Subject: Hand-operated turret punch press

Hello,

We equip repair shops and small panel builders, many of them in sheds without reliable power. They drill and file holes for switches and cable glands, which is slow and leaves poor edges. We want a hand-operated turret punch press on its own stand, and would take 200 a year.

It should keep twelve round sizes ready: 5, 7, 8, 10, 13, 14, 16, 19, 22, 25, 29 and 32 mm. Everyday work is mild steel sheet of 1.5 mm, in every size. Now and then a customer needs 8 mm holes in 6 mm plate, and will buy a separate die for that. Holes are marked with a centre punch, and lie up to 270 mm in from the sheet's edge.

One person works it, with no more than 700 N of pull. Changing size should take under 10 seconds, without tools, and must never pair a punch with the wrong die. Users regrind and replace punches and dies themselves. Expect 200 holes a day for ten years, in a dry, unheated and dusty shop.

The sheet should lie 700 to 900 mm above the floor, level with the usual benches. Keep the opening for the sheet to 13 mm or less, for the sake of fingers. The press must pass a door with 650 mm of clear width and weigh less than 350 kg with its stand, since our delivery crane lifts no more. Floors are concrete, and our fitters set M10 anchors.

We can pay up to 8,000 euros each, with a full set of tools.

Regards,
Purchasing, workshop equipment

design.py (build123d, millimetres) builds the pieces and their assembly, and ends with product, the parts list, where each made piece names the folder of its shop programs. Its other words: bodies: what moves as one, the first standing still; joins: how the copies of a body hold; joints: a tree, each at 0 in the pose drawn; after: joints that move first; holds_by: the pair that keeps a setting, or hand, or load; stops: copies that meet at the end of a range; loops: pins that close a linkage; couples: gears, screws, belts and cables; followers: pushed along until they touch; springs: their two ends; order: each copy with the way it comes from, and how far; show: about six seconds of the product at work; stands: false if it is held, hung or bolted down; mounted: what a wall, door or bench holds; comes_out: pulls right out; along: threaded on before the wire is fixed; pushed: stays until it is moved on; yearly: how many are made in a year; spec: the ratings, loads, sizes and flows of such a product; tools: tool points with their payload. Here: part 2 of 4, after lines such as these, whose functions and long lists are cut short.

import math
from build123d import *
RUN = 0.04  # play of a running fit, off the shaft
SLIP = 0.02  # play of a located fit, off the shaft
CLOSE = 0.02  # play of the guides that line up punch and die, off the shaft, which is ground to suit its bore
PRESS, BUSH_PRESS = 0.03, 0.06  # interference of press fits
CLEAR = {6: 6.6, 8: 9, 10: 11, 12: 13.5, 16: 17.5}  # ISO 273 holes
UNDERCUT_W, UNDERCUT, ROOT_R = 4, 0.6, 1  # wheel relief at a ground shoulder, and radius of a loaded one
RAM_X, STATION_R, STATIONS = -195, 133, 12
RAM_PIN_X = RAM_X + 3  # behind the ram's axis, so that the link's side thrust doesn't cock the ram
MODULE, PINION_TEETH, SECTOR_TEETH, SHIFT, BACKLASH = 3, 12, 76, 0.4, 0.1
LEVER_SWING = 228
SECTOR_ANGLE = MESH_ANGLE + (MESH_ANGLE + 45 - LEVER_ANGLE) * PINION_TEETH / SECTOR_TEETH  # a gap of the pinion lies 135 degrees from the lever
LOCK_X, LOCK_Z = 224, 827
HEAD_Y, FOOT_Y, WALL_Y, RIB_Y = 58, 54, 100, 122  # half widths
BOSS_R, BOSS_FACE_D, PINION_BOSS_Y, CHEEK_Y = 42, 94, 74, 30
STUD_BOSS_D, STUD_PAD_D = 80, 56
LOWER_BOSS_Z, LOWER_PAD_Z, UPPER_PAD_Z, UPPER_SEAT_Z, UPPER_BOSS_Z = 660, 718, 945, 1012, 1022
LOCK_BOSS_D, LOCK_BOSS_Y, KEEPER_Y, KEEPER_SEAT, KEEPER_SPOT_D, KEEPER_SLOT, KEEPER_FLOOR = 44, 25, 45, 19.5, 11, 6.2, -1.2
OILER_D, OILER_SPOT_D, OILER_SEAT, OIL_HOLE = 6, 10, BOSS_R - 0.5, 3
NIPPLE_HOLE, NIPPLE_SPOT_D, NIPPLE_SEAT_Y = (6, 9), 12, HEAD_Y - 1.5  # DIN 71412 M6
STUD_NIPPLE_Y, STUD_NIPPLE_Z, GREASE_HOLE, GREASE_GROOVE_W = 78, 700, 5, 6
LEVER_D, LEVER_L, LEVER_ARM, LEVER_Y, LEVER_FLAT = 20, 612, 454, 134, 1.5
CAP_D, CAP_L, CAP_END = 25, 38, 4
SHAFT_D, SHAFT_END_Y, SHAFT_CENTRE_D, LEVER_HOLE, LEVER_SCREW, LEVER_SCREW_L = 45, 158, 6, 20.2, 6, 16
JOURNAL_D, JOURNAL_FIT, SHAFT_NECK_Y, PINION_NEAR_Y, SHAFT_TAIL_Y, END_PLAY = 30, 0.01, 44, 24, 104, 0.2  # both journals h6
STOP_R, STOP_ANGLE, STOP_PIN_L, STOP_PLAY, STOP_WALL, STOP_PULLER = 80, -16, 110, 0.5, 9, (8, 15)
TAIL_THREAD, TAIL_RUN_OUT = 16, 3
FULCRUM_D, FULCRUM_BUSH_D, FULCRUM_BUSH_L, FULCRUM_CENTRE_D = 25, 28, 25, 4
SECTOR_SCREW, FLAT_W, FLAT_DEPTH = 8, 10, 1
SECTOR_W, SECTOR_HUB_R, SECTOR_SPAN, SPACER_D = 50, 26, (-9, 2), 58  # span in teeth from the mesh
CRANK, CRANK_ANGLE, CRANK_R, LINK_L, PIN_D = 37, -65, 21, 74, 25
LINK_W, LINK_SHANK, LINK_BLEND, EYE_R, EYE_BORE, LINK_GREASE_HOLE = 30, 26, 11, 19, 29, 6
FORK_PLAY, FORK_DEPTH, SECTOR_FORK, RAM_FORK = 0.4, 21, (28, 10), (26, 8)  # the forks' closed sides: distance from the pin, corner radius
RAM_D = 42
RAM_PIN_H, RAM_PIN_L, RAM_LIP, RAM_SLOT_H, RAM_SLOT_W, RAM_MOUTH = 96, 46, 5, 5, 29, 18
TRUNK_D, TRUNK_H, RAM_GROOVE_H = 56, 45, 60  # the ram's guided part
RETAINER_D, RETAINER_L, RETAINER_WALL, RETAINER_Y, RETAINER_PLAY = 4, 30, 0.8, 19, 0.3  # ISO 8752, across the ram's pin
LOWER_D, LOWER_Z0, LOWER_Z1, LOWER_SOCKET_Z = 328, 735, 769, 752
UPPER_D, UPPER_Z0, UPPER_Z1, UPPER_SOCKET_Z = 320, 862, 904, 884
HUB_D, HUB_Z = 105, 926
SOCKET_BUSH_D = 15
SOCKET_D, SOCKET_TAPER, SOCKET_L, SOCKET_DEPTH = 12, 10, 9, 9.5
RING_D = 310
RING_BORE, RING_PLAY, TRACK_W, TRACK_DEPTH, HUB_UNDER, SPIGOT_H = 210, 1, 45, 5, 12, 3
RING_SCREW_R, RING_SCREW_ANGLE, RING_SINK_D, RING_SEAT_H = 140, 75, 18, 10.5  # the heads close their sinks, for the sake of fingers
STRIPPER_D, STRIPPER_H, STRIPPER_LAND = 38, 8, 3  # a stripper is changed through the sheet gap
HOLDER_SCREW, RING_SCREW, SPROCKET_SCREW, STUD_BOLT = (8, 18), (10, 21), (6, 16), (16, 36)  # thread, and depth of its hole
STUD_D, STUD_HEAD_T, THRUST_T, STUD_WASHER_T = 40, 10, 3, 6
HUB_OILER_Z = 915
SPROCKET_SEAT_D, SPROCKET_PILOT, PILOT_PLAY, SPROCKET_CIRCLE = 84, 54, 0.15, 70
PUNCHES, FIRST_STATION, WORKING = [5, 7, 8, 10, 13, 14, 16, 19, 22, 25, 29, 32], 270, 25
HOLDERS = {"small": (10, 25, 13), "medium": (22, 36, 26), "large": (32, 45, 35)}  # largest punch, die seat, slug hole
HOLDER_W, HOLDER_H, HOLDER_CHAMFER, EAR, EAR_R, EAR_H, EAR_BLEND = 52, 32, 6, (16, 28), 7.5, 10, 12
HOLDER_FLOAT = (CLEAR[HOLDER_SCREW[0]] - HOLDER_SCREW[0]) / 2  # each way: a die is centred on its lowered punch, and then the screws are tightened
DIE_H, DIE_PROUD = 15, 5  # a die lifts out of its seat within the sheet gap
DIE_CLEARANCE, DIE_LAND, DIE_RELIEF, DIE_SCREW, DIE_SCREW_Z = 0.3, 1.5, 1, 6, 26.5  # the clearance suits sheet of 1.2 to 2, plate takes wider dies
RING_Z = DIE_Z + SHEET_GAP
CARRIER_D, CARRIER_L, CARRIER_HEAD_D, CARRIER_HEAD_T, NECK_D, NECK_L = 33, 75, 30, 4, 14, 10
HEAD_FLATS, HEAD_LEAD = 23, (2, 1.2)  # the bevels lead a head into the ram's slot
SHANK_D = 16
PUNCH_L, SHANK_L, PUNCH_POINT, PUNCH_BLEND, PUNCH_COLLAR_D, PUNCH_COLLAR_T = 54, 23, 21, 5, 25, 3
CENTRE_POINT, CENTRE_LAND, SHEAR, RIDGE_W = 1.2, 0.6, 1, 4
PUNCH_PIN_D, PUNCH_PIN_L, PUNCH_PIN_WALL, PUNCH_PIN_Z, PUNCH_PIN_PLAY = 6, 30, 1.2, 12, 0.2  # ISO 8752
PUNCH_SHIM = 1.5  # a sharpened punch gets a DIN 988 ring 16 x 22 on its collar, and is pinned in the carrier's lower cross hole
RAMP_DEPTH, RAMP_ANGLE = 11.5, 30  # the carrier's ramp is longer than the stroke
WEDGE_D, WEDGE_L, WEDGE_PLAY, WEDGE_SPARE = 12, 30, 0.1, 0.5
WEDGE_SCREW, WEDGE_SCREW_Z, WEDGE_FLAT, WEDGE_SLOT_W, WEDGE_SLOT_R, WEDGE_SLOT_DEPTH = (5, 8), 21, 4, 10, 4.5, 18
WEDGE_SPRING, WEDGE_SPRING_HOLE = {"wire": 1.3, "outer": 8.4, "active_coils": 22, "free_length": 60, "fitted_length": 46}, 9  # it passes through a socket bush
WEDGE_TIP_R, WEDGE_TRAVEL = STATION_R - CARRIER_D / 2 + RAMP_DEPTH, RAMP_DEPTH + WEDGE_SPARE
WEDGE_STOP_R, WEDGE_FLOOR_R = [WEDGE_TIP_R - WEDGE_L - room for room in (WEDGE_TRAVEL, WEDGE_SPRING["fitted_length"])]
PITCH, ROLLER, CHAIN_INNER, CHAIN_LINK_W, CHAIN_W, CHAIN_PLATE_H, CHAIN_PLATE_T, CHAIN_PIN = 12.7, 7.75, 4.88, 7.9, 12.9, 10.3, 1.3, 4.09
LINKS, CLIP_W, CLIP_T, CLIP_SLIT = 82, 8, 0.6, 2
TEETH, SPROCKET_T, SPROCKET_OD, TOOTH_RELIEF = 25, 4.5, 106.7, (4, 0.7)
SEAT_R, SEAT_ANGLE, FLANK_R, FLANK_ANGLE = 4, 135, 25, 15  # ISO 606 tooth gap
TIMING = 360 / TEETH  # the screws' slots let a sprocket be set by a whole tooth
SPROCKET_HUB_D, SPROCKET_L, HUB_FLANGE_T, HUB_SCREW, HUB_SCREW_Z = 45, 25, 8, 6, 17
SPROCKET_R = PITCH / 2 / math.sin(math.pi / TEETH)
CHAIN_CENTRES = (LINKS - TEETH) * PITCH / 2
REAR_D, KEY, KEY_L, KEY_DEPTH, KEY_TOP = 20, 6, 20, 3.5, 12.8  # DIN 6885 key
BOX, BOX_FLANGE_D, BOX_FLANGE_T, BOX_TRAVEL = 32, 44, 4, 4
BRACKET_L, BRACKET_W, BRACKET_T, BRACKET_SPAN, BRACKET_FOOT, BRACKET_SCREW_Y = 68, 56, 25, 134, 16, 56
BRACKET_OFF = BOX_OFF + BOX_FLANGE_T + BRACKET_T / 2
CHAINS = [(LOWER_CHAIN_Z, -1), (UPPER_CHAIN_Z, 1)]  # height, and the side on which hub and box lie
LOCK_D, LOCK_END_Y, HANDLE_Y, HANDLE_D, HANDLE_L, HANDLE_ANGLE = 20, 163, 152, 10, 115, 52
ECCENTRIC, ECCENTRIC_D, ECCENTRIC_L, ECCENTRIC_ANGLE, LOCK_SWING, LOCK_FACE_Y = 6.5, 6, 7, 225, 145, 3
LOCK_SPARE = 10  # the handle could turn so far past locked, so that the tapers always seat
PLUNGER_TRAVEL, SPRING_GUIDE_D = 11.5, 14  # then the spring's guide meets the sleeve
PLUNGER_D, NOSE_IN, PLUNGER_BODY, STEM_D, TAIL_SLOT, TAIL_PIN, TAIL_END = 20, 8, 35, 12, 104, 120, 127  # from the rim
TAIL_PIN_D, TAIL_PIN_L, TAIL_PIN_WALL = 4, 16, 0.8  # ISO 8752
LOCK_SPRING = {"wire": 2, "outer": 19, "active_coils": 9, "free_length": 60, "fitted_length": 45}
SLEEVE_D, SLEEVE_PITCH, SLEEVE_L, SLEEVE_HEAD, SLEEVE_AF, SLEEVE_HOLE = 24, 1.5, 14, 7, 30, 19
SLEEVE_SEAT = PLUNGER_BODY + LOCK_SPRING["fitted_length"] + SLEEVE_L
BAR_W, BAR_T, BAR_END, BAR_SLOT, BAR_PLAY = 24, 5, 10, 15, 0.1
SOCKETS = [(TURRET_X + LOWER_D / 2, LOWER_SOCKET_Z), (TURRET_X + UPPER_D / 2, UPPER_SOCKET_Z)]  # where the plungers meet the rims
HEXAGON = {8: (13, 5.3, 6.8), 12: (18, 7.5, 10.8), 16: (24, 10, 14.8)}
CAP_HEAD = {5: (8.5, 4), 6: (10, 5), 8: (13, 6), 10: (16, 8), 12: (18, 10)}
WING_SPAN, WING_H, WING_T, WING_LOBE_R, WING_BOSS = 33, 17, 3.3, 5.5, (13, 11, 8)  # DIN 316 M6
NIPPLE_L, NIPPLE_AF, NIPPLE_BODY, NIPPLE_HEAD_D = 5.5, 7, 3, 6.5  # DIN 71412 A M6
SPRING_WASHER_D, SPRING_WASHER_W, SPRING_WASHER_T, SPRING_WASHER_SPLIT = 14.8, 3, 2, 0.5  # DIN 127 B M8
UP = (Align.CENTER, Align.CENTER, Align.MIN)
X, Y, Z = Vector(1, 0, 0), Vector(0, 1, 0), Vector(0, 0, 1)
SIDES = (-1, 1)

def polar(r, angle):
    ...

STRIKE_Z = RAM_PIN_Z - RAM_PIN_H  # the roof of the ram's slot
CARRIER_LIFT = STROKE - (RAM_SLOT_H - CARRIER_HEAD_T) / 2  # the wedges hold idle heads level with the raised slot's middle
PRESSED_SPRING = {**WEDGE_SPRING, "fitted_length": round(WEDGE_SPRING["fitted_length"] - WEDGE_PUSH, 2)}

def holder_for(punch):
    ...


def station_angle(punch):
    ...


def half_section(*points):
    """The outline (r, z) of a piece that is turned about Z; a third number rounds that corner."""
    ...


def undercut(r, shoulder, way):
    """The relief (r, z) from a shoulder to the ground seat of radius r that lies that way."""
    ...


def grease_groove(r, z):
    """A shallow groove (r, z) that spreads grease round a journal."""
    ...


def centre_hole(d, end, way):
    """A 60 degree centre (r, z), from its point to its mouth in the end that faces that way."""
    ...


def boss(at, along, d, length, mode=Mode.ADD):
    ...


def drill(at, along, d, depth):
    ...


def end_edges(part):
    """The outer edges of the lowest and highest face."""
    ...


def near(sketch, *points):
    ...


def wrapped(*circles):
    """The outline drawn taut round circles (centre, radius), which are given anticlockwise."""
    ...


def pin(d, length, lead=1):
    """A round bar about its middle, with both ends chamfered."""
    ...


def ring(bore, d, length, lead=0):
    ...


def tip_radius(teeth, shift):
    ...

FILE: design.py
def tooth_gaps(teeth, shift, numbers):
    """Gaps of a 20 degree involute gear (ISO 53) with a tooth on +X; gap 0 follows that tooth."""
    pressure = math.radians(20)
    tip, base = tip_radius(teeth, shift), MODULE * teeth / 2 * math.cos(pressure)
    root = tip - 2.25 * MODULE
    at_base = (math.pi / 2 - 2 * shift * math.tan(pressure) + BACKLASH / MODULE) / teeth - (math.tan(pressure) - pressure)
    first, last = [math.sqrt((r / base) ** 2 - 1) for r in (max(root, base), tip + 0.2)]
    rolls = [first + (last - first) * k / 6 for k in range(7)]
    flank = [(base * math.hypot(1, t), math.degrees(at_base + t - math.atan(t))) for t in rolls]
    with BuildSketch(mode=Mode.PRIVATE) as gap:
        with BuildLine():
            for side in SIDES:
                Spline(*[polar(r, side * a) for r, a in flank])
                if root < base:
                    Line(polar(root, side * flank[0][1]), polar(base, side * flank[0][1]))
            ThreePointArc(polar(root, -flank[0][1]), (root, 0), polar(root, flank[0][1]))
            ThreePointArc(*[polar(flank[-1][0], side * flank[-1][1]) for side in (-1, 0, 1)])
        make_face()
    with BuildSketch(mode=Mode.PRIVATE) as gaps:
        with Locations(*[Rot(0, 0, (k + 0.5) * 360 / teeth) for k in numbers]):
            add(gap.sketch)
    return gaps.sketch


SHAFT_SHOULDER_Y = -PINION_BOSS_Y - END_PLAY
PINION_FAR_Y = END_PLAY - CHEEK_Y


def pinion_blank():
    head, journal, tip = (SHAFT_D - JOURNAL_FIT) / 2, (JOURNAL_D - JOURNAL_FIT) / 2, tip_radius(PINION_TEETH, SHIFT)
    tail = TAIL_THREAD / 2
    with BuildPart() as blank:
        revolve(half_section(*centre_hole(SHAFT_CENTRE_D, -SHAFT_TAIL_Y, -1), (tail - 1.5, -SHAFT_TAIL_Y), (tail, 1.5 - SHAFT_TAIL_Y),
                             (tail, SHAFT_SHOULDER_Y, ROOT_R), (journal - 1, SHAFT_SHOULDER_Y), (journal, SHAFT_SHOULDER_Y + 1),
                             *undercut(journal, PINION_FAR_Y, -1)[::-1], (tip - 1, PINION_FAR_Y), (tip, PINION_FAR_Y + 1),
                             (tip, PINION_NEAR_Y), (journal, PINION_NEAR_Y, ROOT_R / 2), (journal, SHAFT_NECK_Y, 3 * ROOT_R),
                             (head - 1, SHAFT_NECK_Y), (head, SHAFT_NECK_Y + 1), (head, SHAFT_END_Y - 1), (head - 1, SHAFT_END_Y),
                             *centre_hole(SHAFT_CENTRE_D, SHAFT_END_Y, 1)[::-1]), Axis.Z)
    return blank.part


def make_pinion_shaft():
    with BuildPart() as shaft:
        add(pinion_blank())
        extrude(tooth_gaps(PINION_TEETH, SHIFT, range(PINION_TEETH)), amount=CHEEK_Y, both=True, mode=Mode.SUBTRACT)
        drill((-SHAFT_D / 2, 0, LEVER_Y), X, LEVER_HOLE, SHAFT_D)
        drill((0, 0, LEVER_Y), -Y, LEVER_SCREW, SHAFT_D / 2)
    return shaft.part


def make_lever():  # the wing screw bears on its flat, which runs from cap to cap and keeps it from turning
    with BuildPart() as lever:
        add(pin(LEVER_D, LEVER_L))
        with Locations((LEVER_D - LEVER_FLAT, 0, 0)):
            Box(LEVER_D, LEVER_D, LEVER_L - 2 * (CAP_L - CAP_END), mode=Mode.SUBTRACT)
    return lever.part


def make_lever_cap():
    with BuildPart() as cap:
        Cylinder(CAP_D / 2, CAP_L, align=UP)
        fillet(end_edges(cap)[-1], 2.5)
        drill((0, 0, 0), Z, LEVER_D - 0.4, CAP_L - CAP_END)
    return cap.part


CRANK_EYE = polar(CRANK, CRANK_ANGLE)
STOP_SLOT_W, STOP_INSET = PIN_D + 2 * STOP_PLAY, math.degrees((STOP_PLAY + RUN / 2) / STOP_R)
STOP_ENDS = [polar(STOP_R, STOP_ANGLE - SECTOR_ANGLE - turn) for turn in (LEVER_SWING * PINION_TEETH / SECTOR_TEETH - STOP_INSET, STOP_INSET)]  # ram up, ram down


def fork(pin_at, mouth, closed, sizes):
    """The room for an eye of the link: it is milled from the mouth, and walled on the closed side."""
    wall, corner = sizes
    with BuildPart(mode=Mode.PRIVATE) as room:
        with BuildSketch(Plane(pin_at - mouth * FORK_DEPTH + closed * wall, x_dir=closed, z_dir=mouth)):
            RectangleRounded(2 * LINK_L, LINK_W + FORK_PLAY, corner, align=(Align.MAX, Align.CENTER))
        extrude(amount=2 * LINK_L)
        fillet(room.faces().sort_by(Axis(pin_at, mouth))[0].edges(), ROOT_R)
    return room.part


def sector_outline():
    tip, lobe = tip_radius(SECTOR_TEETH, -SHIFT), STOP_SLOT_W / 2 + STOP_WALL
    low, high = (SECTOR_SPAN[0] - 0.5) * 360 / SECTOR_TEETH, (SECTOR_SPAN[1] + 0.5) * 360 / SECTOR_TEETH
    beyond = [(polar(tip + 15, low + (high - low) * k), 0) for k in (0, 0.5, 0.97)]
    with BuildSketch(mode=Mode.PRIVATE) as outline:
        add(wrapped((Vector(), SECTOR_HUB_R), (polar(STOP_R, low), 0), *beyond, (polar(tip - 6, high), 0)))
        add(wrapped((Vector(), SECTOR_HUB_R), (CRANK_EYE, CRANK_R), (STOP_ENDS[0], lobe)))
        fillet(near(outline, polar(STOP_R + lobe, low)), LINK_BLEND)
        Circle(tip, mode=Mode.INTERSECT)
    return outline.sketch


def make_sector():  # the ends of its slot meet the stop pin, between the cheeks
    with BuildPart() as sector:
        with BuildSketch():
            add(sector_outline())
            SlotArc(Edge.make_three_point_arc(STOP_ENDS[0], (STOP_ENDS[0] + STOP_ENDS[1]).normalized() * STOP_R, STOP_ENDS[1]), STOP_SLOT_W, mode=Mode.SUBTRACT)
        extrude(amount=SECTOR_W / 2, both=True)
        Hole(FULCRUM_D / 2)
        with Locations(CRANK_EYE):
            Hole(PIN_D / 2)
        extrude(tooth_gaps(SECTOR_TEETH, -SHIFT, range(SECTOR_SPAN[0] - 1, SECTOR_SPAN[1] + 1)), amount=SECTOR_W / 2, both=True, mode=Mode.SUBTRACT)
        add(fork(CRANK_EYE, -X, Y, SECTOR_FORK), mode=Mode.SUBTRACT)
        drill((0, 0, 0), Y, SECTOR_SCREW, SECTOR_HUB_R + 1)
    return sector.part


def make_fulcrum_pin():
    r = (FULCRUM_D - RUN) / 2
    with BuildPart() as fulcrum:
        revolve(half_section(*centre_hole(FULCRUM_CENTRE_D, -HEAD_Y, -1), (r - 1, -HEAD_Y), (r, 1 - HEAD_Y), (r, HEAD_Y - 1), (r - 1, HEAD_Y),
                             *centre_hole(FULCRUM_CENTRE_D, HEAD_Y, 1)[::-1]), Axis.Z)
        with Locations((0, FULCRUM_D / 2, 0)):
            Box(FULCRUM_D, 2 * FLAT_DEPTH, FLAT_W, mode=Mode.SUBTRACT)  # flat for the set screw
    return fulcrum.part


def make_sector_spacer():  # it reaches over the crank pin's end
    return ring(FULCRUM_D + 0.2, SPACER_D, CHEEK_Y - SECTOR_W / 2 - END_PLAY)


LINK_EYES = [Vector(), X * LINK_L]


def link_outline():
    with BuildSketch(mode=Mode.PRIVATE) as outline:
        Rectangle(LINK_L, LINK_SHANK, align=(Align.MIN, Align.CENTER))
        for eye, seam in zip(LINK_EYES, (0, 180)):
            with Locations(Location(eye, seam)):
                Circle(EYE_R)
        fillet(outline.vertices(), LINK_BLEND)
    return outline.sketch


def make_link():  # one nipple feeds both eyes; the lower bush closes the drilling
    with BuildPart() as link:
        extrude(link_outline(), amount=LINK_W / 2, both=True)
        with Locations(*LINK_EYES):
            Hole(EYE_BORE / 2)
        drill((0, 0, 0), X, LINK_GREASE_HOLE, LINK_L + EYE_R)
        drill((LINK_L / 2, 0, -LINK_W / 2), Z, *NIPPLE_HOLE)
        drill((LINK_L / 2, 0, -LINK_W / 2), Z, OIL_HOLE + 1, LINK_W / 2)
    return link.part


def make_link_bush():  # its grease hole looks along +X; the bore closes to size as the bush is pressed in
    with BuildPart() as bush:
        add(ring(PIN_D + BUSH_PRESS, EYE_BORE + BUSH_PRESS, LINK_W, 0.5))
        drill(Z * LINK_W / 2, X, OIL_HOLE + 1, PIN_D)
    return bush.part


PIN_STEP_Z, STOP_STEP_Z = LINK_W / 2 + 0.7, STOP_PIN_L / 2 - (HEAD_Y - CHEEK_Y) + 1


def stepped_pin(length, step):
    """It slips through; above the step it is pressed into one cheek."""
    run, tight, end = (PIN_D - RUN) / 2, (PIN_D + PRESS) / 2, length / 2
    with BuildPart() as piece:
        revolve(half_section((0, -end), (run - 0.5, -end), (run, 0.5 - end), (run, step - 0.3), (tight, step),
                             (tight, end - 0.5), (tight - 0.5, end), (0, end)), Axis.Z)
    return piece.part


def make_crank_pin():
    return stepped_pin(SECTOR_W, PIN_STEP_Z)


def ram_pin_blank():
    return pin(PIN_D - SLIP, RAM_PIN_L, 0.5)


def make_ram_pin():  # a spring pin through it and the ram's cheek keeps it off the guide's wall
    with BuildPart() as piece:
        add(ram_pin_blank())
        drill((-PIN_D / 2, 0, RETAINER_Y), X, RETAINER_D, PIN_D)
    return piece.part


def make_stop_pin():  # its thread takes a puller
    with BuildPart() as stop:
        add(stepped_pin(STOP_PIN_L, STOP_STEP_Z))
        drill(Z * STOP_PIN_L / 2, -Z, *STOP_PULLER)
    return stop.part


RAM_FOOT, RAM_TOP, RAM_EYE = -RAM_SLOT_H - RAM_LIP, RAM_PIN_H + EYE_R, Vector(RAM_PIN_X - RAM_X, 0, RAM_PIN_H)


def ram_blank():
    stem, r = RAM_D / 2, (TRUNK_D - RUN) / 2
    with BuildPart() as blank:
        revolve(half_section((0, RAM_FOOT), (stem - 1, RAM_FOOT), (stem, RAM_FOOT + 1), (stem, TRUNK_H, 2 * ROOT_R), (r - 1, TRUNK_H), (r, TRUNK_H + 1),
                             *grease_groove(r, RAM_GROOVE_H), (r, RAM_TOP - 1), (r - 1, RAM_TOP), (0, RAM_TOP)), Axis.Z)
    return blank.part


def make_ram():
    """The origin lies on the roof of the T-slot, which runs along Y. The fork is closed toward the front, where the link's side thrust bears."""
    with BuildPart() as ram:
        add(ram_blank())
        with BuildSketch(Plane.XZ):
            with Locations((0, -RAM_SLOT_H / 2)):
                SlotOverall(RAM_SLOT_W, RAM_SLOT_H)
            Rectangle(RAM_MOUTH, -RAM_FOOT, align=(Align.CENTER, Align.MAX))
        extrude(amount=RAM_D, both=True, mode=Mode.SUBTRACT)
        add(fork(RAM_EYE, Z, -X, RAM_FORK), mode=Mode.SUBTRACT)
        drill(RAM_EYE - Y * TRUNK_D / 2, Y, PIN_D, TRUNK_D)
        drill((-TRUNK_D / 2, -RETAINER_Y, RAM_PIN_H), X, RETAINER_D + RETAINER_PLAY, TRUNK_D)
    return ram.part


# ---------------------------------------------------------------- turrets (the origin lies on the disc's underside)

SOCKET_SLOPE = math.tan(math.radians(SOCKET_TAPER))


def make_socket_bush():
    """The hardened socket that a lock plunger enters; the origin lies at the turret's rim, and Z points outward."""
    r, face = (SOCKET_BUSH_D + PRESS) / 2, SOCKET_L - SOCKET_DEPTH
    with BuildPart() as bush:
        revolve(half_section(*[(SOCKET_D / 2 + z * SOCKET_SLOPE, z) for z in (face, -SOCKET_DEPTH)],
                             (r - 0.5, -SOCKET_DEPTH), (r, 1 - SOCKET_DEPTH), (r, face - 0.3), (r - 0.3, face)), Axis.Z)
    return bush.part


def rim_sockets(d, z):
    with PolarLocations(d / 2, STATIONS):
        drill((0, 0, z), -X, SOCKET_BUSH_D, SOCKET_DEPTH)


SPROCKET_HOLES = [polar(SPROCKET_CIRCLE / 2, 45 + 90 * k) for k in range(4)]
RING_HOLES = [polar(RING_SCREW_R, RING_SCREW_ANGLE + 90 * k) for k in range(4)]
LOWER_HUB_Z, LOWER_SEAT_Z = LOWER_PAD_Z + THRUST_T, LOWER_Z0 + 8
UPPER_HUB_Z = UPPER_Z0 - HUB_UNDER
LOWER_SPROCKET_Z, UPPER_SPROCKET_Z = [z - way * SPROCKET_T / 2 for z, way in CHAINS]


def lower_turret_section():
    """Its outside (r, z), from the hub's end to the top."""
    r, pilot = LOWER_D / 2, (SPROCKET_PILOT - PILOT_PLAY) / 2
    hub, seat, top = [z - LOWER_Z0 for z in (LOWER_HUB_Z, LOWER_SPROCKET_Z, LOWER_Z1)]
    return [(pilot - 0.5, hub), (pilot, hub + 0.5), (pilot, seat), (SPROCKET_SEAT_D / 2, seat), (SPROCKET_SEAT_D / 2, 0), (r - 1, 0), (r, 1), (r, top - 1), (r - 1, top)]


def make_lower_turret():
    hub, seat, floor, top = [z - LOWER_Z0 for z in (LOWER_HUB_Z, LOWER_SPROCKET_Z, LOWER_SEAT_Z, LOWER_Z1)]
    with BuildPart() as turret:
        revolve(half_section(*lower_turret_section(), (0, top), (0, floor), (STUD_D / 2, floor), (STUD_D / 2, hub + 0.5), (STUD_D / 2 + 0.5, hub)), Axis.Z)
        drill((0, 0, floor), Z, STUD_BOLT[0], top - floor)
        rim_sockets(LOWER_D, LOWER_SOCKET_Z - LOWER_Z0)
        for d in PUNCHES:
            with Locations(Rot(0, 0, station_angle(d))):
                drill((STATION_R, 0, 0), Z, HOLDERS[holder_for(d)][2], top)
        with PolarLocations(STATION_R, STATIONS):
            for side in SIDES:
                drill((side * EAR[0], side * EAR[1], top), -Z, *HOLDER_SCREW)
        with Locations(*SPROCKET_HOLES):
            drill((0, 0, seat), Z, *SPROCKET_SCREW)
    return turret.part


def upper_turret_section():
    """Its outside (r, z), from the lower end of the hub to the upper."""
    r, pilot, spigot = UPPER_D / 2, (SPROCKET_PILOT - PILOT_PLAY) / 2, (RING_BORE - 0.1) / 2
    top, hub, seat, end = [z - UPPER_Z0 for z in (UPPER_Z1, HUB_Z, UPPER_SPROCKET_Z, UPPER_PAD_Z - END_PLAY)]
    return [(STUD_BOSS_D / 2, -HUB_UNDER), (STUD_BOSS_D / 2, -SPIGOT_H), (spigot, -SPIGOT_H), (spigot, 0), (r - 1, 0), (r, 1), (r, top - 1), (r - 1, top),
            (HUB_D / 2, top), (HUB_D / 2, hub - 1), (HUB_D / 2 - 1, hub), (SPROCKET_SEAT_D / 2, hub), (SPROCKET_SEAT_D / 2, seat),
            (pilot, seat), (pilot, end - 0.5), (pilot - 0.5, end)]


def upper_turret_bore():
    r, end = STUD_D / 2, UPPER_PAD_Z - END_PLAY - UPPER_Z0
    return [(r + 1, end), (r, end - 1), (r, 1 - HUB_UNDER), (r + 1, -HUB_UNDER)]


def ram_track():
    """The groove (r, z) that keeps the ram's foot off the turret at any angle, and leads oil to carriers and wedges."""
    top = UPPER_Z1 - UPPER_Z0
    return [(STATION_R + side * TRACK_W / 2, top + way * TRACK_DEPTH) for side, way in ((-1, -1), (1, -1), (1, 1), (-1, 1))]


def wedge_slot():
    """The radii at which the slot for a wedge's screw begins and ends."""
    screw, head = WEDGE_TIP_R - WEDGE_SCREW_Z, CAP_HEAD[WEDGE_SCREW[0]][0] / 2
    return screw - head - WEDGE_TRAVEL, screw + head + WEDGE_SPARE


def make_upper_turret():
    inner, outer = wedge_slot()
    sockets, top, oiler, seat = [z - UPPER_Z0 for z in (UPPER_SOCKET_Z, UPPER_Z1, HUB_OILER_Z, UPPER_SPROCKET_Z)]
    with BuildPart() as turret:
        revolve(half_section(*upper_turret_section(), *upper_turret_bore()), Axis.Z)
        revolve(half_section(*ram_track()), Axis.Z, mode=Mode.SUBTRACT)
        rim_sockets(UPPER_D, sockets)
        with PolarLocations(0, STATIONS):
            drill((STATION_R, 0, 0), Z, CARRIER_D, top)
            drill((WEDGE_STOP_R, 0, sockets), X, WEDGE_D, UPPER_D / 2 - WEDGE_STOP_R)
            drill((WEDGE_FLOOR_R, 0, sockets), X, WEDGE_SPRING_HOLE, WEDGE_STOP_R - WEDGE_FLOOR_R)
        with BuildSketch(Plane.XY.offset(top)):
            with PolarLocations((inner + outer) / 2, STATIONS):
                RectangleRounded(outer - inner, WEDGE_SLOT_W, WEDGE_SLOT_R)
        extrude(amount=-WEDGE_SLOT_DEPTH, mode=Mode.SUBTRACT)
        with Locations(*SPROCKET_HOLES):
            drill((0, 0, seat), -Z, *SPROCKET_SCREW)
        with Locations(*RING_HOLES):
            drill((0, 0, 0), Z, *RING_SCREW)
        drill((0, HUB_D / 2, oiler), -Y, OILER_D, OILER_D + 2)
        drill((0, HUB_D / 2, oiler), -Y, OIL_HOLE + 1, HUB_D / 2)
    return turret.part


def make_stripper_ring():
    height = UPPER_Z0 - RING_Z
    with BuildPart() as band:
        add(ring(RING_BORE, RING_D, height, 1))
        with PolarLocations(STATION_R, STATIONS):
            drill((0, 0, 0), Z, CARRIER_D + RING_PLAY, height)
            drill((0, 0, 0), Z, STRIPPER_D, STRIPPER_H)
        for hole in RING_HOLES:
            drill(hole, Z, CLEAR[10], height)
            drill(hole, Z, RING_SINK_D, RING_SEAT_H)
    return band.part


def stripper(d):  # pressed into the ring from below, against a shoulder that takes the stripping force
    r, hole = (STRIPPER_D + PRESS) / 2, (d + RING_PLAY) / 2
    sink = min(STRIPPER_H - STRIPPER_LAND, (CARRIER_D - d) / 2)
    with BuildPart() as bush:
        revolve(half_section((hole, 0), (r - 0.3, 0), (r, 0.3), (r, STRIPPER_H - 1), (r - 0.3, STRIPPER_H), (hole + sink, STRIPPER_H), (hole, STRIPPER_H - sink)), Axis.Z)
    return bush.part


def make_stripper_5():
    return stripper(5)


def make_stripper_7():
    return stripper(7)


def make_stripper_8():
    return stripper(8)


def make_stripper_10():
    return stripper(10)


def make_stripper_13():
    return stripper(13)


def make_stripper_14():
    return stripper(14)


def make_stripper_16():
    return stripper(16)


def make_stripper_19():
    return stripper(19)


def make_stripper_22():
    return stripper(22)


def make_stripper_25():
    return stripper(25)


def make_stripper_29():
    return stripper(29)


def make_stripper_32():
    return stripper(32)


STUD_TOP = UPPER_SEAT_Z - UPPER_HUB_Z + THRUST_T
STUD_GROOVE_Z = STUD_NIPPLE_Z - LOWER_BOSS_Z + END_PLAY


def make_upper_stud():  # the origin lies on the head's bearing face; it keeps its full section into the frame, and is drawn against the seat's floor
    journal, head = (STUD_D - CLOSE) / 2, STUD_PAD_D / 2
    with BuildPart() as stud:
        revolve(half_section((0, -STUD_HEAD_T), (head - 1, -STUD_HEAD_T), (head, 1 - STUD_HEAD_T), (head, 0), *undercut(journal, 0, 1),
                             (journal, STUD_TOP - 1), (journal - 1, STUD_TOP), (0, STUD_TOP)), Axis.Z)
        drill((0, 0, STUD_TOP), -Z, *STUD_BOLT)
    return stud.part


def make_lower_stud():
    with BuildPart() as stud:
        add(ring(CLEAR[16], STUD_D - CLOSE, LOWER_SEAT_Z - LOWER_BOSS_Z + END_PLAY, 1))
        revolve(half_section(*grease_groove((STUD_D - CLOSE) / 2, STUD_GROOVE_Z)), Axis.Z, mode=Mode.SUBTRACT)
    return stud.part


def make_thrust_washer():  # the lower one is picked and lapped at assembly, until a 0.04 feeler just passes between turret and anvil
    return ring(STUD_D + 0.2, SPROCKET_PILOT, THRUST_T)


def make_stud_washer():
    return ring(CLEAR[16], STUD_PAD_D, STUD_WASHER_T, 0.5)


# ---------------------------------------------------------------- tools (+X points away from the turret's axis)

CARRIER_NECK_Z, PUNCH_SEAT_L = CARRIER_L - CARRIER_HEAD_T - NECK_L, SHANK_L + 1
RAMP_FOOT = Vector(RAMP_DEPTH - CARRIER_D / 2, 0, UPPER_SOCKET_Z - (STRIKE_Z + CARRIER_LIFT - CARRIER_L))  # where the tip of the wedge holds an idle carrier
RAMP_RUN = Vector(-1, 0, 1 / math.tan(math.radians(RAMP_ANGLE))) * (RAMP_DEPTH + 2)  # from there out into the open
PUNCH_PIN_HOLES = [(Y, PUNCH_PIN_Z), (X, PUNCH_PIN_Z - PUNCH_SHIM)]  # for a new punch, and for a shimmed one


def carrier_blank():
    r, head, seat = (CARRIER_D - CLOSE) / 2, CARRIER_HEAD_D / 2, SHANK_D / 2
    under, (run, rise) = CARRIER_L - CARRIER_HEAD_T, HEAD_LEAD
    with BuildPart() as blank:
        revolve(half_section((seat, 0.5), (seat + 0.5, 0), (r - 1, 0), (r, 2), (r, CARRIER_NECK_Z - 1), (r - 1, CARRIER_NECK_Z), (NECK_D / 2, CARRIER_NECK_Z, ROOT_R),
                             (NECK_D / 2, under, ROOT_R), (head - run, under), (head, under + rise), (head, CARRIER_L - rise), (head - run, CARRIER_L),
                             (0, CARRIER_L), (0, PUNCH_SEAT_L), (seat, PUNCH_SEAT_L, UNDERCUT)), Axis.Z)
    return blank.part


def make_punch_carrier():
    """The sprung wedge keys it, and lifts it by the ramp from any point of the stroke until the ramp's lower end meets the wedge."""
    r = WEDGE_D / 2
    foot = RAMP_FOOT - X * r
    with BuildPart() as carrier:
        add(carrier_blank())
        with Locations(Plane(foot, z_dir=Y)):  # the ramp: a groove with a round floor
            Sphere(r, mode=Mode.SUBTRACT)
        for way in (RAMP_RUN, X * RAMP_RUN.X):
            drill(foot, way, WEDGE_D, way.length)
        with BuildSketch(Plane.XZ):
            Polygon(*[(corner.X, corner.Z) for corner in (foot, foot + RAMP_RUN, foot + X * RAMP_RUN.X)], align=None)
        extrude(amount=r, both=True, mode=Mode.SUBTRACT)
        with Locations(*[(side * HEAD_FLATS, 0, CARRIER_L) for side in SIDES]):
            Box(HEAD_FLATS, CARRIER_D, NECK_L, mode=Mode.SUBTRACT)
        for way, z in PUNCH_PIN_HOLES:
            drill(Z * z - way * CARRIER_D / 2, way, PUNCH_PIN_D, CARRIER_D)
    return carrier.part


COLLAR_TOP = PUNCH_L - SHANK_L


def punch_face(d):
    """The cutting face (r, z), from the centre point that finds the mark on the sheet; the large punches stand lower by their shear."""
    z = -SHEAR if d >= SHANK_D else 0
    return [(0, z - CENTRE_POINT), (CENTRE_LAND / 2, z - CENTRE_POINT), (CENTRE_LAND / 2 + CENTRE_POINT, z), (d / 2, z)]


def shear_angle(d):
    return math.floor(math.degrees(math.atan(2 * SHEAR / (d - RIDGE_W))))


def punch_blank(d):
    shank, collar = (SHANK_D - SLIP) / 2, PUNCH_COLLAR_D / 2
    point = [(d / 2, PUNCH_POINT, PUNCH_BLEND), (collar, COLLAR_TOP - PUNCH_COLLAR_T)] if d != PUNCH_COLLAR_D else []
    with BuildPart() as blank:
        revolve(half_section(*punch_face(d), *point, (collar, COLLAR_TOP), *undercut(shank, COLLAR_TOP, 1),
                             (shank, PUNCH_L - 1), (shank - 1, PUNCH_L), (0, PUNCH_L)), Axis.Z)
    return blank.part


def punch(d):
    """The origin lies level with the last of the edge to cut. The collar takes the punching force, the cross pin the stripping pull."""
    with BuildPart() as tool:
        add(punch_blank(d))
        drill((0, -SHANK_D / 2, COLLAR_TOP + PUNCH_PIN_Z), Y, PUNCH_PIN_D + PUNCH_PIN_PLAY, SHANK_D)
        if d >= SHANK_D:
            with BuildSketch(Plane.XZ):  # two bevels rise from a ridge, so that a long edge cuts by degrees
                ridge, slope = Vector(RIDGE_W / 2, -SHEAR), polar(d, shear_angle(d))
                Polygon(ridge, ridge + X * slope.X - Y * SHEAR, ridge + slope, align=None)
                mirror(about=Plane.YZ)
            extrude(amount=d, both=True, mode=Mode.SUBTRACT)
    return tool.part


def die(d):
    """The punch pushes the slug past the cutting land into the relief, where it drops free. A sharpened die is shimmed up in its seat."""
    r, hole = (HOLDERS[holder_for(d)][1] - SLIP) / 2, (d + DIE_CLEARANCE) / 2
    with BuildPart() as tool:
        revolve(half_section((hole + DIE_RELIEF, 0), (r - 0.5, 0), (r, 0.5), (r, DIE_H - 0.5), (r - 0.5, DIE_H), (hole, DIE_H), (hole, DIE_H - DIE_LAND)), Axis.Z)
    return tool.part


def holder_block():
    with BuildSketch(mode=Mode.PRIVATE) as block:
        Rectangle(HOLDER_W, HOLDER_W)
        chamfer(near(block, *[(X - Y) * side * HOLDER_W / 2 for side in SIDES]), HOLDER_CHAMFER)
    return block.sketch


def holder_base():
    """The block with an ear for each screw."""
    half = HOLDER_W / 2
    with BuildSketch(mode=Mode.PRIVATE) as base:
        add(holder_block())
        with PolarLocations(0, 2):
            add(wrapped((Vector(), 0), (Vector(half, half), 0), (Vector(EAR), EAR_R), (Y * half, 0)))
        fillet(near(base, Y * half, -Y * half), EAR_BLEND)
    return base.sketch


def die_holder(size):
    (_, seat, slug), room = HOLDERS[size], EAR_R + HOLDER_FLOAT
    with BuildPart() as holder:
        extrude(holder_block(), amount=HOLDER_H)
        extrude(holder_base(), amount=EAR_H)
        with BuildSketch(Plane.XY.offset(EAR_H)):  # room for the screw heads
            with PolarLocations(0, 2):
                with Locations((EAR[0] - room, EAR[1] - room)):
                    RectangleRounded(HOLDER_W, HOLDER_W, room, align=Align.MIN)
        extrude(amount=HOLDER_H, mode=Mode.SUBTRACT)
        for side in SIDES:
            drill(Vector(EAR) * side, Z, CLEAR[HOLDER_SCREW[0]], EAR_H)
        drill((0, 0, HOLDER_H), -Z, seat, DIE_H - DIE_PROUD)
        drill((0, 0, HOLDER_H), -Z, slug, HOLDER_H)
        drill((0, 0, DIE_SCREW_Z), X - Y, DIE_SCREW, HOLDER_W)
    return holder.part


def make_die_holder_small():
    return die_holder("small")


def make_die_holder_medium():
    return die_holder("medium")


def make_die_holder_large():
    return die_holder("large")


def make_punch_5():
    return punch(5)


def make_punch_7():
    return punch(7)


def make_punch_8():
    return punch(8)


def make_punch_10():
    return punch(10)


def make_punch_13():
    return punch(13)


def make_punch_14():
    return punch(14)


def make_punch_16():
    return punch(16)


def make_punch_19():
    return punch(19)


def make_punch_22():
    return punch(22)


def make_punch_25():
    return punch(25)


def make_punch_29():
    return punch(29)


def make_punch_32():
    return punch(32)


def make_die_5():
    return die(5)


def make_die_7():
    return die(7)


def make_die_8():
    return die(8)


def make_die_10():
    return die(10)


def make_die_13():
    return die(13)


def make_die_14():
    return die(14)


def make_die_16():
    return die(16)


def make_die_19():
    return die(19)


def make_die_22():
    return die(22)


def make_die_25():
    return die(25)


def make_die_29():
    return die(29)


def make_die_32():
    return die(32)


def wedge_blank():
    r = (WEDGE_D - WEDGE_PLAY) / 2
    with BuildPart() as blank:
        with BuildSketch(Plane.XZ):
            with BuildLine():
                TangentArc((0, 0), (r, r), tangent=X)
                Polyline((r, r), (r, WEDGE_L - 0.3), (r - 0.3, WEDGE_L), (0, WEDGE_L), (0, 0))
            make_face()
        revolve(axis=Axis.Z)
    return blank.part


def make_carrier_wedge():
    """The origin lies at its tip. A key in its screw draws it back for a change of tool; without the screw it comes out through the carrier's bore."""
    r = WEDGE_D / 2
    with BuildPart() as wedge:
        add(wedge_blank())
        with Locations((WEDGE_FLAT + r, 0, WEDGE_SCREW_Z)):
            Box(2 * r, WEDGE_D, WEDGE_SLOT_W, mode=Mode.SUBTRACT)
        drill((-r, 0, WEDGE_SCREW_Z), X, WEDGE_SCREW[0], WEDGE_D)
    return wedge.part


def coil_spring(sizes):
    return ring(sizes["outer"] - 2 * sizes["wire"], sizes["outer"], sizes["fitted_length"])


def make_wedge_spring():
    return coil_spring(WEDGE_SPRING)


def make_wedge_spring_pressed():  # the same spring, behind the lowered carrier
    return coil_spring(PRESSED_SPRING)

# ---------------------------------------------------------------- chain coupling

def tooth_gap(inset=0):
    """The gap on +X, as tip, heel, heel and tip: a flank, the roller's seat and a flank."""
    roller, out = X * SPROCKET_R, polar(1, 180 - SEAT_ANGLE / 2)
    heel, tip = roller + out * (SEAT_R - inset), roller + out * (SEAT_R + FLANK_R) - out.rotate(Axis.Z, FLANK_ANGLE) * (FLANK_R + inset)
    return [tip, heel, Vector(heel.X, -heel.Y), Vector(tip.X, -tip.Y)]


def sprocket_blank():
    r, bore, face, (run, relief) = SPROCKET_OD / 2, SPROCKET_PILOT / 2, SPROCKET_T / 2, TOOTH_RELIEF
    side = [(bore, face - 0.5), (bore + 0.5, face), (r - run, face), (r, face - relief)]
    with BuildPart() as blank:
        revolve(half_section(*[(x, -z) for x, z in side], *side[::-1]), Axis.Z)
    return blank.part


def make_sprocket():  # alike on the turrets and the rear shaft, with a roller's seat on +Y
    points = tooth_gap()
    with BuildSketch(mode=Mode.PRIVATE) as gap:
        with BuildLine():
            for start, end, radius in zip(points, points[1:], (FLANK_R, -SEAT_R, FLANK_R)):
                RadiusArc(start, end, radius)
            Line(points[-1], points[0])
        make_face()
    with BuildPart() as sprocket:
        add(sprocket_blank())
        with BuildSketch():
            with PolarLocations(0, TEETH, 90):
                add(gap.sketch)
            for hole in SPROCKET_HOLES:
                SlotArc(Edge.make_three_point_arc(*[hole.rotate(Axis.Z, side * TIMING / 2) for side in (-1, 0, 1)]), CLEAR[SPROCKET_SCREW[0]])
        extrude(amount=SPROCKET_T, both=True, mode=Mode.SUBTRACT)
    return sprocket.part


HUB_FLANGE_Z, HUB_END_Z = SPROCKET_T / 2 + HUB_FLANGE_T, SPROCKET_L - SPROCKET_T / 2


def make_sprocket_hub():  # the origin lies in the chain's plane; DIN 6885 keyway toward +X
    bore, pilot, flange, r, face = REAR_D / 2, (SPROCKET_PILOT - PILOT_PLAY) / 2, SPROCKET_SEAT_D / 2, SPROCKET_HUB_D / 2, SPROCKET_T / 2
    with BuildPart() as hub:
        revolve(half_section((bore, 1 - face), (bore + 1, -face), (pilot - 0.5, -face), (pilot, 0.5 - face), (pilot, face), (flange - 0.5, face), (flange, face + 0.5),
                             (flange, HUB_FLANGE_Z - 0.5), (flange - 0.5, HUB_FLANGE_Z), (r, HUB_FLANGE_Z, ROOT_R), (r, HUB_END_Z - 1), (r - 1, HUB_END_Z), (bore, HUB_END_Z)), Axis.Z)
        with Locations((KEY_TOP / 2, 0, 0)):
            Box(KEY_TOP, KEY, 2 * SPROCKET_L, mode=Mode.SUBTRACT)
        with Locations(*SPROCKET_HOLES):
            Hole(SPROCKET_SCREW[0] / 2)
        drill((0, 0, HUB_SCREW_Z), -X, HUB_SCREW, r)
    return hub.part


def chain_links():
    """Where each link lies, clockwise from +Y of the turret's sprocket."""
    run, step, pins = CHAIN_CENTRES / PITCH, 360 / TEETH, []
    for k in range(LINKS):
        along = k % (LINKS // 2)
        at = Vector(along * PITCH, SPROCKET_R) if along < run else Vector(CHAIN_CENTRES, 0) + polar(SPROCKET_R, 90 - (along - run) * step)
        pins.append(at if k < LINKS / 2 else Vector(CHAIN_CENTRES, 0) - at)
    return [Plane((a + b) / 2, x_dir=b - a, z_dir=Z).location for a, b in zip(pins, pins[1:] + pins[:1])]


def chain_plate(z):
    with BuildSketch(Plane.XY.offset(z), mode=Mode.PRIVATE) as plate:
        SlotCenterToCenter(PITCH, CHAIN_PLATE_H)
        with Locations(*[(0, side * (ROLLER + PITCH) / 2) for side in SIDES]):
            Circle(PITCH / 2, mode=Mode.SUBTRACT)
    return plate.sketch


def make_chain():
    with BuildPart() as inner:
        for z in (-CHAIN_LINK_W / 2, CHAIN_INNER / 2):
            extrude(chain_plate(z), amount=(CHAIN_LINK_W - CHAIN_INNER) / 2)
        with GridLocations(PITCH, 0, 2, 1):
            Cylinder(ROLLER / 2, CHAIN_INNER)
            Hole(CHAIN_PIN / 2 + RUN)
    with BuildPart() as outer:
        for z in (-CHAIN_LINK_W / 2 - RUN - CHAIN_PLATE_T, CHAIN_LINK_W / 2 + RUN):
            extrude(chain_plate(z), amount=CHAIN_PLATE_T)
        with GridLocations(PITCH, 0, 2, 1):
            Cylinder(CHAIN_PIN / 2, CHAIN_W)
    with BuildPart() as connecting:  # an outer link with a spring clip
        add(outer.part)
        with BuildSketch(Plane.XY.offset(CHAIN_LINK_W / 2 + RUN + CHAIN_PLATE_T)):
            SlotCenterToCenter(PITCH, CLIP_W)
            with Locations((PITCH / 2, 0)):
                Rectangle(2 * PITCH, CLIP_SLIT, mode=Mode.SUBTRACT)
        extrude(amount=CLIP_T)
    links = [connecting if k == LINKS // 2 else (inner, outer)[k % 2] for k in range(LINKS)]
    return Part(Compound([link.solid().moved(place) for link, place in zip(links, chain_links())]).wrapped)


REAR_Z0, REAR_Z1 = [z + way * (BRACKET_OFF + BRACKET_T / 2 + 2) for z, way in CHAINS]
KEY_Z = [z + way * (SPROCKET_L - SPROCKET_T) / 2 for z, way in CHAINS]
REAR_ENDS = [(Z * 0, Z), (Z * (REAR_Z1 - REAR_Z0), -Z)]  # each end of the shaft, and the way in
GREASE_WAY = 2 + (BRACKET_T + BOX_FLANGE_T) / 2  # from an end to the middle of its box


def rear_shaft_blank():
    with BuildPart() as blank:
        Cylinder((REAR_D - RUN) / 2, REAR_Z1 - REAR_Z0, align=UP)
        chamfer(end_edges(blank), 1)
    return blank.part


def make_rear_shaft():
    with BuildPart() as shaft:
        add(rear_shaft_blank())
        with BuildSketch(Plane.XZ.offset(REAR_D / 2 - KEY_DEPTH)):
            with Locations(*[(0, z - REAR_Z0) for z in KEY_Z]):
                SlotOverall(KEY_L, KEY, rotation=90)  # DIN 6885 keyways
        extrude(amount=KEY, mode=Mode.SUBTRACT)
        for end, inward in REAR_ENDS:
            drill(end, inward, *NIPPLE_HOLE)
            drill(end, inward, OIL_HOLE + 1, GREASE_WAY + OIL_HOLE)
            drill(end + inward * GREASE_WAY, X, OIL_HOLE, REAR_D)
    return shaft.part


def make_journal_box():  # stands on its flange, which takes the sprocket's thrust
    with BuildPart() as box:
        with BuildSketch():
            RectangleRounded(BOX_FLANGE_D, BOX_FLANGE_D, 5)
        extrude(amount=BOX_FLANGE_T)
        with BuildSketch():
            RectangleRounded(BOX, BOX - 0.1, 6)
        extrude(amount=BOX_FLANGE_T + BRACKET_T)
        Hole(REAR_D / 2)
    return box.part


def make_shaft_bracket():  # about the shaft, its foot toward -X
    with BuildPart() as bracket:
        with BuildSketch() as outline:
            RectangleRounded(BRACKET_L, BRACKET_W, 6)
            with Locations(((BRACKET_FOOT - BRACKET_L) / 2, 0)):
                Rectangle(BRACKET_FOOT, BRACKET_SPAN)
            fillet(near(outline, *[(BRACKET_FOOT - BRACKET_L / 2, side * BRACKET_W / 2) for side in SIDES]), 10)
            RectangleRounded(BOX + 2 * BOX_TRAVEL, BOX, 5.5, mode=Mode.SUBTRACT)
        extrude(amount=BRACKET_T / 2, both=True)
        drill((-BRACKET_L / 2, 0, 0), X, 8, BRACKET_L)
        for side in SIDES:
            drill((-BRACKET_L / 2, side * BRACKET_SCREW_Y, 0), X, CLEAR[10], BRACKET_FOOT)
    return bracket.part


# ---------------------------------------------------------------- turret lock

STUD_LOCKED = polar(ECCENTRIC, ECCENTRIC_ANGLE)
BAR_X = LOCK_X + STUD_LOCKED.X
ECCENTRIC_AT, KEEPER_ANGLE = polar(ECCENTRIC, ECCENTRIC_ANGLE - HANDLE_ANGLE), -HANDLE_ANGLE - (LOCK_SWING - LOCK_SPARE) / 2  # on the lock shaft, from its handle


def plunger_blank():
    slope, nose, body, stem = SOCKET_SLOPE, SOCKET_D / 2, (PLUNGER_D - CLOSE) / 2, (STEM_D - BAR_PLAY) / 2
    guide, shoulder = SPRING_GUIDE_D / 2, SLEEVE_SEAT - SLEEVE_L - PLUNGER_TRAVEL
    with BuildPart() as blank:
        revolve(half_section((0, -NOSE_IN), (nose - NOSE_IN * slope - 1, -NOSE_IN), (nose - (NOSE_IN - 1) * slope, 1 - NOSE_IN), (nose + slope, 1),
                             (body - 1, 1), (body, 2), (body, PLUNGER_BODY), (guide, PLUNGER_BODY, ROOT_R / 2), (guide, shoulder),
                             (stem, shoulder), (stem, TAIL_END - 0.5), (stem - 0.5, TAIL_END), (0, TAIL_END)), Axis.Z)
    return blank.part


def make_lock_plunger():  # the origin lies at the turret's rim
    with BuildPart() as plunger:
        add(plunger_blank())
        with Locations((0, 0, TAIL_SLOT)):
            Box(STEM_D, BAR_T + BAR_PLAY, BAR_W, align=UP, mode=Mode.SUBTRACT)
        drill((0, -STEM_D / 2, TAIL_PIN), Y, TAIL_PIN_D, STEM_D)
    return plunger.part


def make_lock_spring():
    return coil_spring(LOCK_SPRING)


def hexagon(across, height):
    """A head or nut with its corners turned off."""
    with BuildPart() as head:
        with BuildSketch():
            RegularPolygon(across / 2, 6, major_radius=False)
        extrude(amount=height)
        flat, corner = across / 2 - 0.2, across * 0.6
        drop = (corner - flat) * math.tan(math.radians(30))
        revolve(half_section((0, 0), (flat, 0), (corner, drop), (corner, height - drop), (flat, height), (0, height)), Axis.Z, mode=Mode.INTERSECT)
    return head.part


def make_spring_sleeve():  # M24 x 1.5
    r, relief = SLEEVE_D / 2, 2 * SLEEVE_PITCH
    with BuildPart() as sleeve:
        add(hexagon(SLEEVE_AF, SLEEVE_HEAD))
        revolve(half_section((0, -SLEEVE_L), (r - 1, -SLEEVE_L), (r, 1 - SLEEVE_L), (r, -relief), (r - 1.2, -relief), (r - 1.2, 0), (0, 0)), Axis.Z)
        Hole(STEM_D / 2)
    return sleeve.part


def make_cross_bar():
    """It rocks stiffly on the lower pin and has play on the upper, so both plungers seat; when one is drawn up to its sleeve, the bar draws the other clear."""
    with BuildPart() as bar:
        with BuildSketch():
            with Locations((0, (LOWER_SOCKET_Z + UPPER_SOCKET_Z) / 2 - LOCK_Z)):
                RectangleRounded(BAR_W, UPPER_SOCKET_Z - LOWER_SOCKET_Z + 2 * BAR_END, 3)
            for (rim, z), play in zip(SOCKETS, (0, END_PLAY)):
                with Locations((rim + TAIL_PIN - BAR_X, z - LOCK_Z)):
                    Circle((TAIL_PIN_D + play) / 2, mode=Mode.SUBTRACT)
            SlotCenterToCenter(BAR_SLOT, ECCENTRIC_D, rotation=90, mode=Mode.SUBTRACT)
        extrude(amount=BAR_T / 2, both=True)
    return bar.part


def lock_shaft_blank():
    with BuildPart() as blank:
        boss(Z * LOCK_END_Y, -Z, LOCK_D - RUN, LOCK_END_Y - LOCK_FACE_Y + ECCENTRIC_L)
        chamfer(end_edges(blank)[-1], 1.5)
    return blank.part


def make_lock_shaft():
    """The handle points along +X. The keeper screw runs in the slot and stops the eccentric past its centre."""
    with BuildPart() as shaft:
        add(lock_shaft_blank())
        split(bisect_by=Plane.XY.offset(LOCK_FACE_Y))
        with Locations(Rot(0, 0, KEEPER_ANGLE) * Pos(LOCK_D / 2 + KEEPER_FLOOR, 0, KEEPER_Y)):
            Box(LOCK_D, LOCK_D, KEEPER_SLOT, mode=Mode.SUBTRACT)
        boss(ECCENTRIC_AT + Z * LOCK_FACE_Y, -Z, ECCENTRIC_D - BAR_PLAY, ECCENTRIC_L)
        drill((-LOCK_D / 2, 0, HANDLE_Y), X, HANDLE_D, LOCK_D)
    return shaft.part


def make_lock_handle():
    return pin(HANDLE_D + PRESS, HANDLE_L)


# ---------------------------------------------------------------- bought parts

def shank(d, length):
    revolve(half_section((0, -length), (d / 2 - 0.6, -length), (d / 2, 0.6 - length), (d / 2, 0), (0, 0)), Axis.Z)


def socket(across, top):
    with BuildSketch(Plane.XY.offset(top), mode=Mode.PRIVATE) as key:
        RegularPolygon(across / 2, 6, major_radius=False)
    return key.sketch


def cap_screw(d, length):
    """ISO 4762"""
    head, key = CAP_HEAD[d]
    with BuildPart() as screw:
        Cylinder(head / 2, d, align=UP)
        chamfer(end_edges(screw)[-1], d / 10)
        shank(d, length)
        extrude(socket(key, d), amount=-0.55 * d, mode=Mode.SUBTRACT)
    return screw.part


def button_screw(length):
    """ISO 7380 M6"""
    with BuildPart() as screw:
        Cylinder(5.25, 3.3, align=UP)
        fillet(end_edges(screw)[-1], 2.7)
        shank(6, length)
        extrude(socket(4, 3.3), amount=-2.2, mode=Mode.SUBTRACT)
    return screw.part


def hex_bolt(d, length):
    """ISO 4017"""
    with BuildPart() as bolt:
        add(hexagon(*HEXAGON[d][:2]))
        shank(d, length)
    return bolt.part


def set_screw(d, length):
    """ISO 4026"""
    with BuildPart() as screw:
        shank(d, length)
        extrude(socket(d / 2, 0), amount=-0.39 * length, mode=Mode.SUBTRACT)
    return screw.part


def nut(d, collar=0):
    """ISO 4032; with the collar of its insert, ISO 7040"""
    across, _, height = HEXAGON[d]
    with BuildPart() as piece:
        add(hexagon(across, height))
        if collar:
            boss((0, 0, height), Z, across - 1.4, collar)
            fillet(end_edges(piece)[-1], 2)
        drill((0, 0, 0), Z, d, height + collar)
    return piece.part


def make_lever_screw():
    """DIN 316"""
    foot, top, height = WING_BOSS
    lobe = Vector(WING_SPAN / 2 - WING_LOBE_R, WING_H - WING_LOBE_R)
    with BuildPart() as screw:
        with BuildSketch(Plane.XZ):
            add(wrapped((Vector(top / 4, height / 2), top / 4 - 0.5), (lobe, WING_LOBE_R)))
            mirror(about=Plane.YZ)
        extrude(amount=WING_T / 2, both=True)
        fillet(screw.faces().filter_by(Plane.XZ).edges(), 1)
        Cone(foot / 2, top / 2, height, align=UP)
        shank(LEVER_SCREW, LEVER_SCREW_L)
    return screw.part


def make_holder_washer():
    """DIN 127 B, pressed flat"""
    with BuildPart() as washer:
        add(ring(SPRING_WASHER_D - 2 * SPRING_WASHER_W, SPRING_WASHER_D, SPRING_WASHER_T))
        with Locations(Pos(SPRING_WASHER_D / 2, 0, SPRING_WASHER_T / 2) * Rot(30, 0, 0)):
            Box(SPRING_WASHER_D / 2, SPRING_WASHER_SPLIT, 4 * SPRING_WASHER_T, mode=Mode.SUBTRACT)
    return washer.part


def make_grease_nipple():
    """DIN 71412 A"""
    bead, neck, tip = NIPPLE_HEAD_D / 2, NIPPLE_HEAD_D / 2 - 0.8, NIPPLE_BODY + 7.5
    with BuildPart() as nipple:
        with BuildSketch():
            RegularPolygon(NIPPLE_AF / 2, 6, major_radius=False, rotation=30)
        extrude(amount=NIPPLE_BODY)
        shank(NIPPLE_HOLE[0], NIPPLE_L)
        revolve(half_section((0, NIPPLE_BODY), (3, NIPPLE_BODY), (neck, tip - 6.1), (neck, tip - 4.7), (bead, tip - 3.7), (bead, tip - 2.6), (1.6, tip),
                             (1, tip), (1, tip - 0.5), (0, tip - 0.5)), Axis.Z)
        drill(Z * NIPPLE_BODY, -Z, 2.5, NIPPLE_BODY + NIPPLE_L)
        with Locations(Z * (tip - 0.9)):
            Sphere(0.9)  # the ball that closes it
    return nipple.part


def spring_pin(d, length, wall, lead):
    """ISO 8752, as fitted; its slot faces -Y."""
    with BuildPart() as piece:
        with Locations((0, 0, -length / 2)):
            Cylinder(d / 2, length)
            chamfer(piece.edges().filter_by(GeomType.CIRCLE), lead, wall / 2)
            Cylinder(d / 2 - wall, length, mode=Mode.SUBTRACT)
        with Locations((0, -d / 2, -length / 2)):
            Box(0.12 * d, d, length, mode=Mode.SUBTRACT)
    return piece.part


def make_bar_pin():
    return spring_pin(TAIL_PIN_D, TAIL_PIN_L, TAIL_PIN_WALL, 0.75)


def make_punch_pin():
    return spring_pin(PUNCH_PIN_D, PUNCH_PIN_L, PUNCH_PIN_WALL, 1.3)


def make_retaining_pin():
    return spring_pin(RETAINER_D, RETAINER_L, RETAINER_WALL, 0.75)
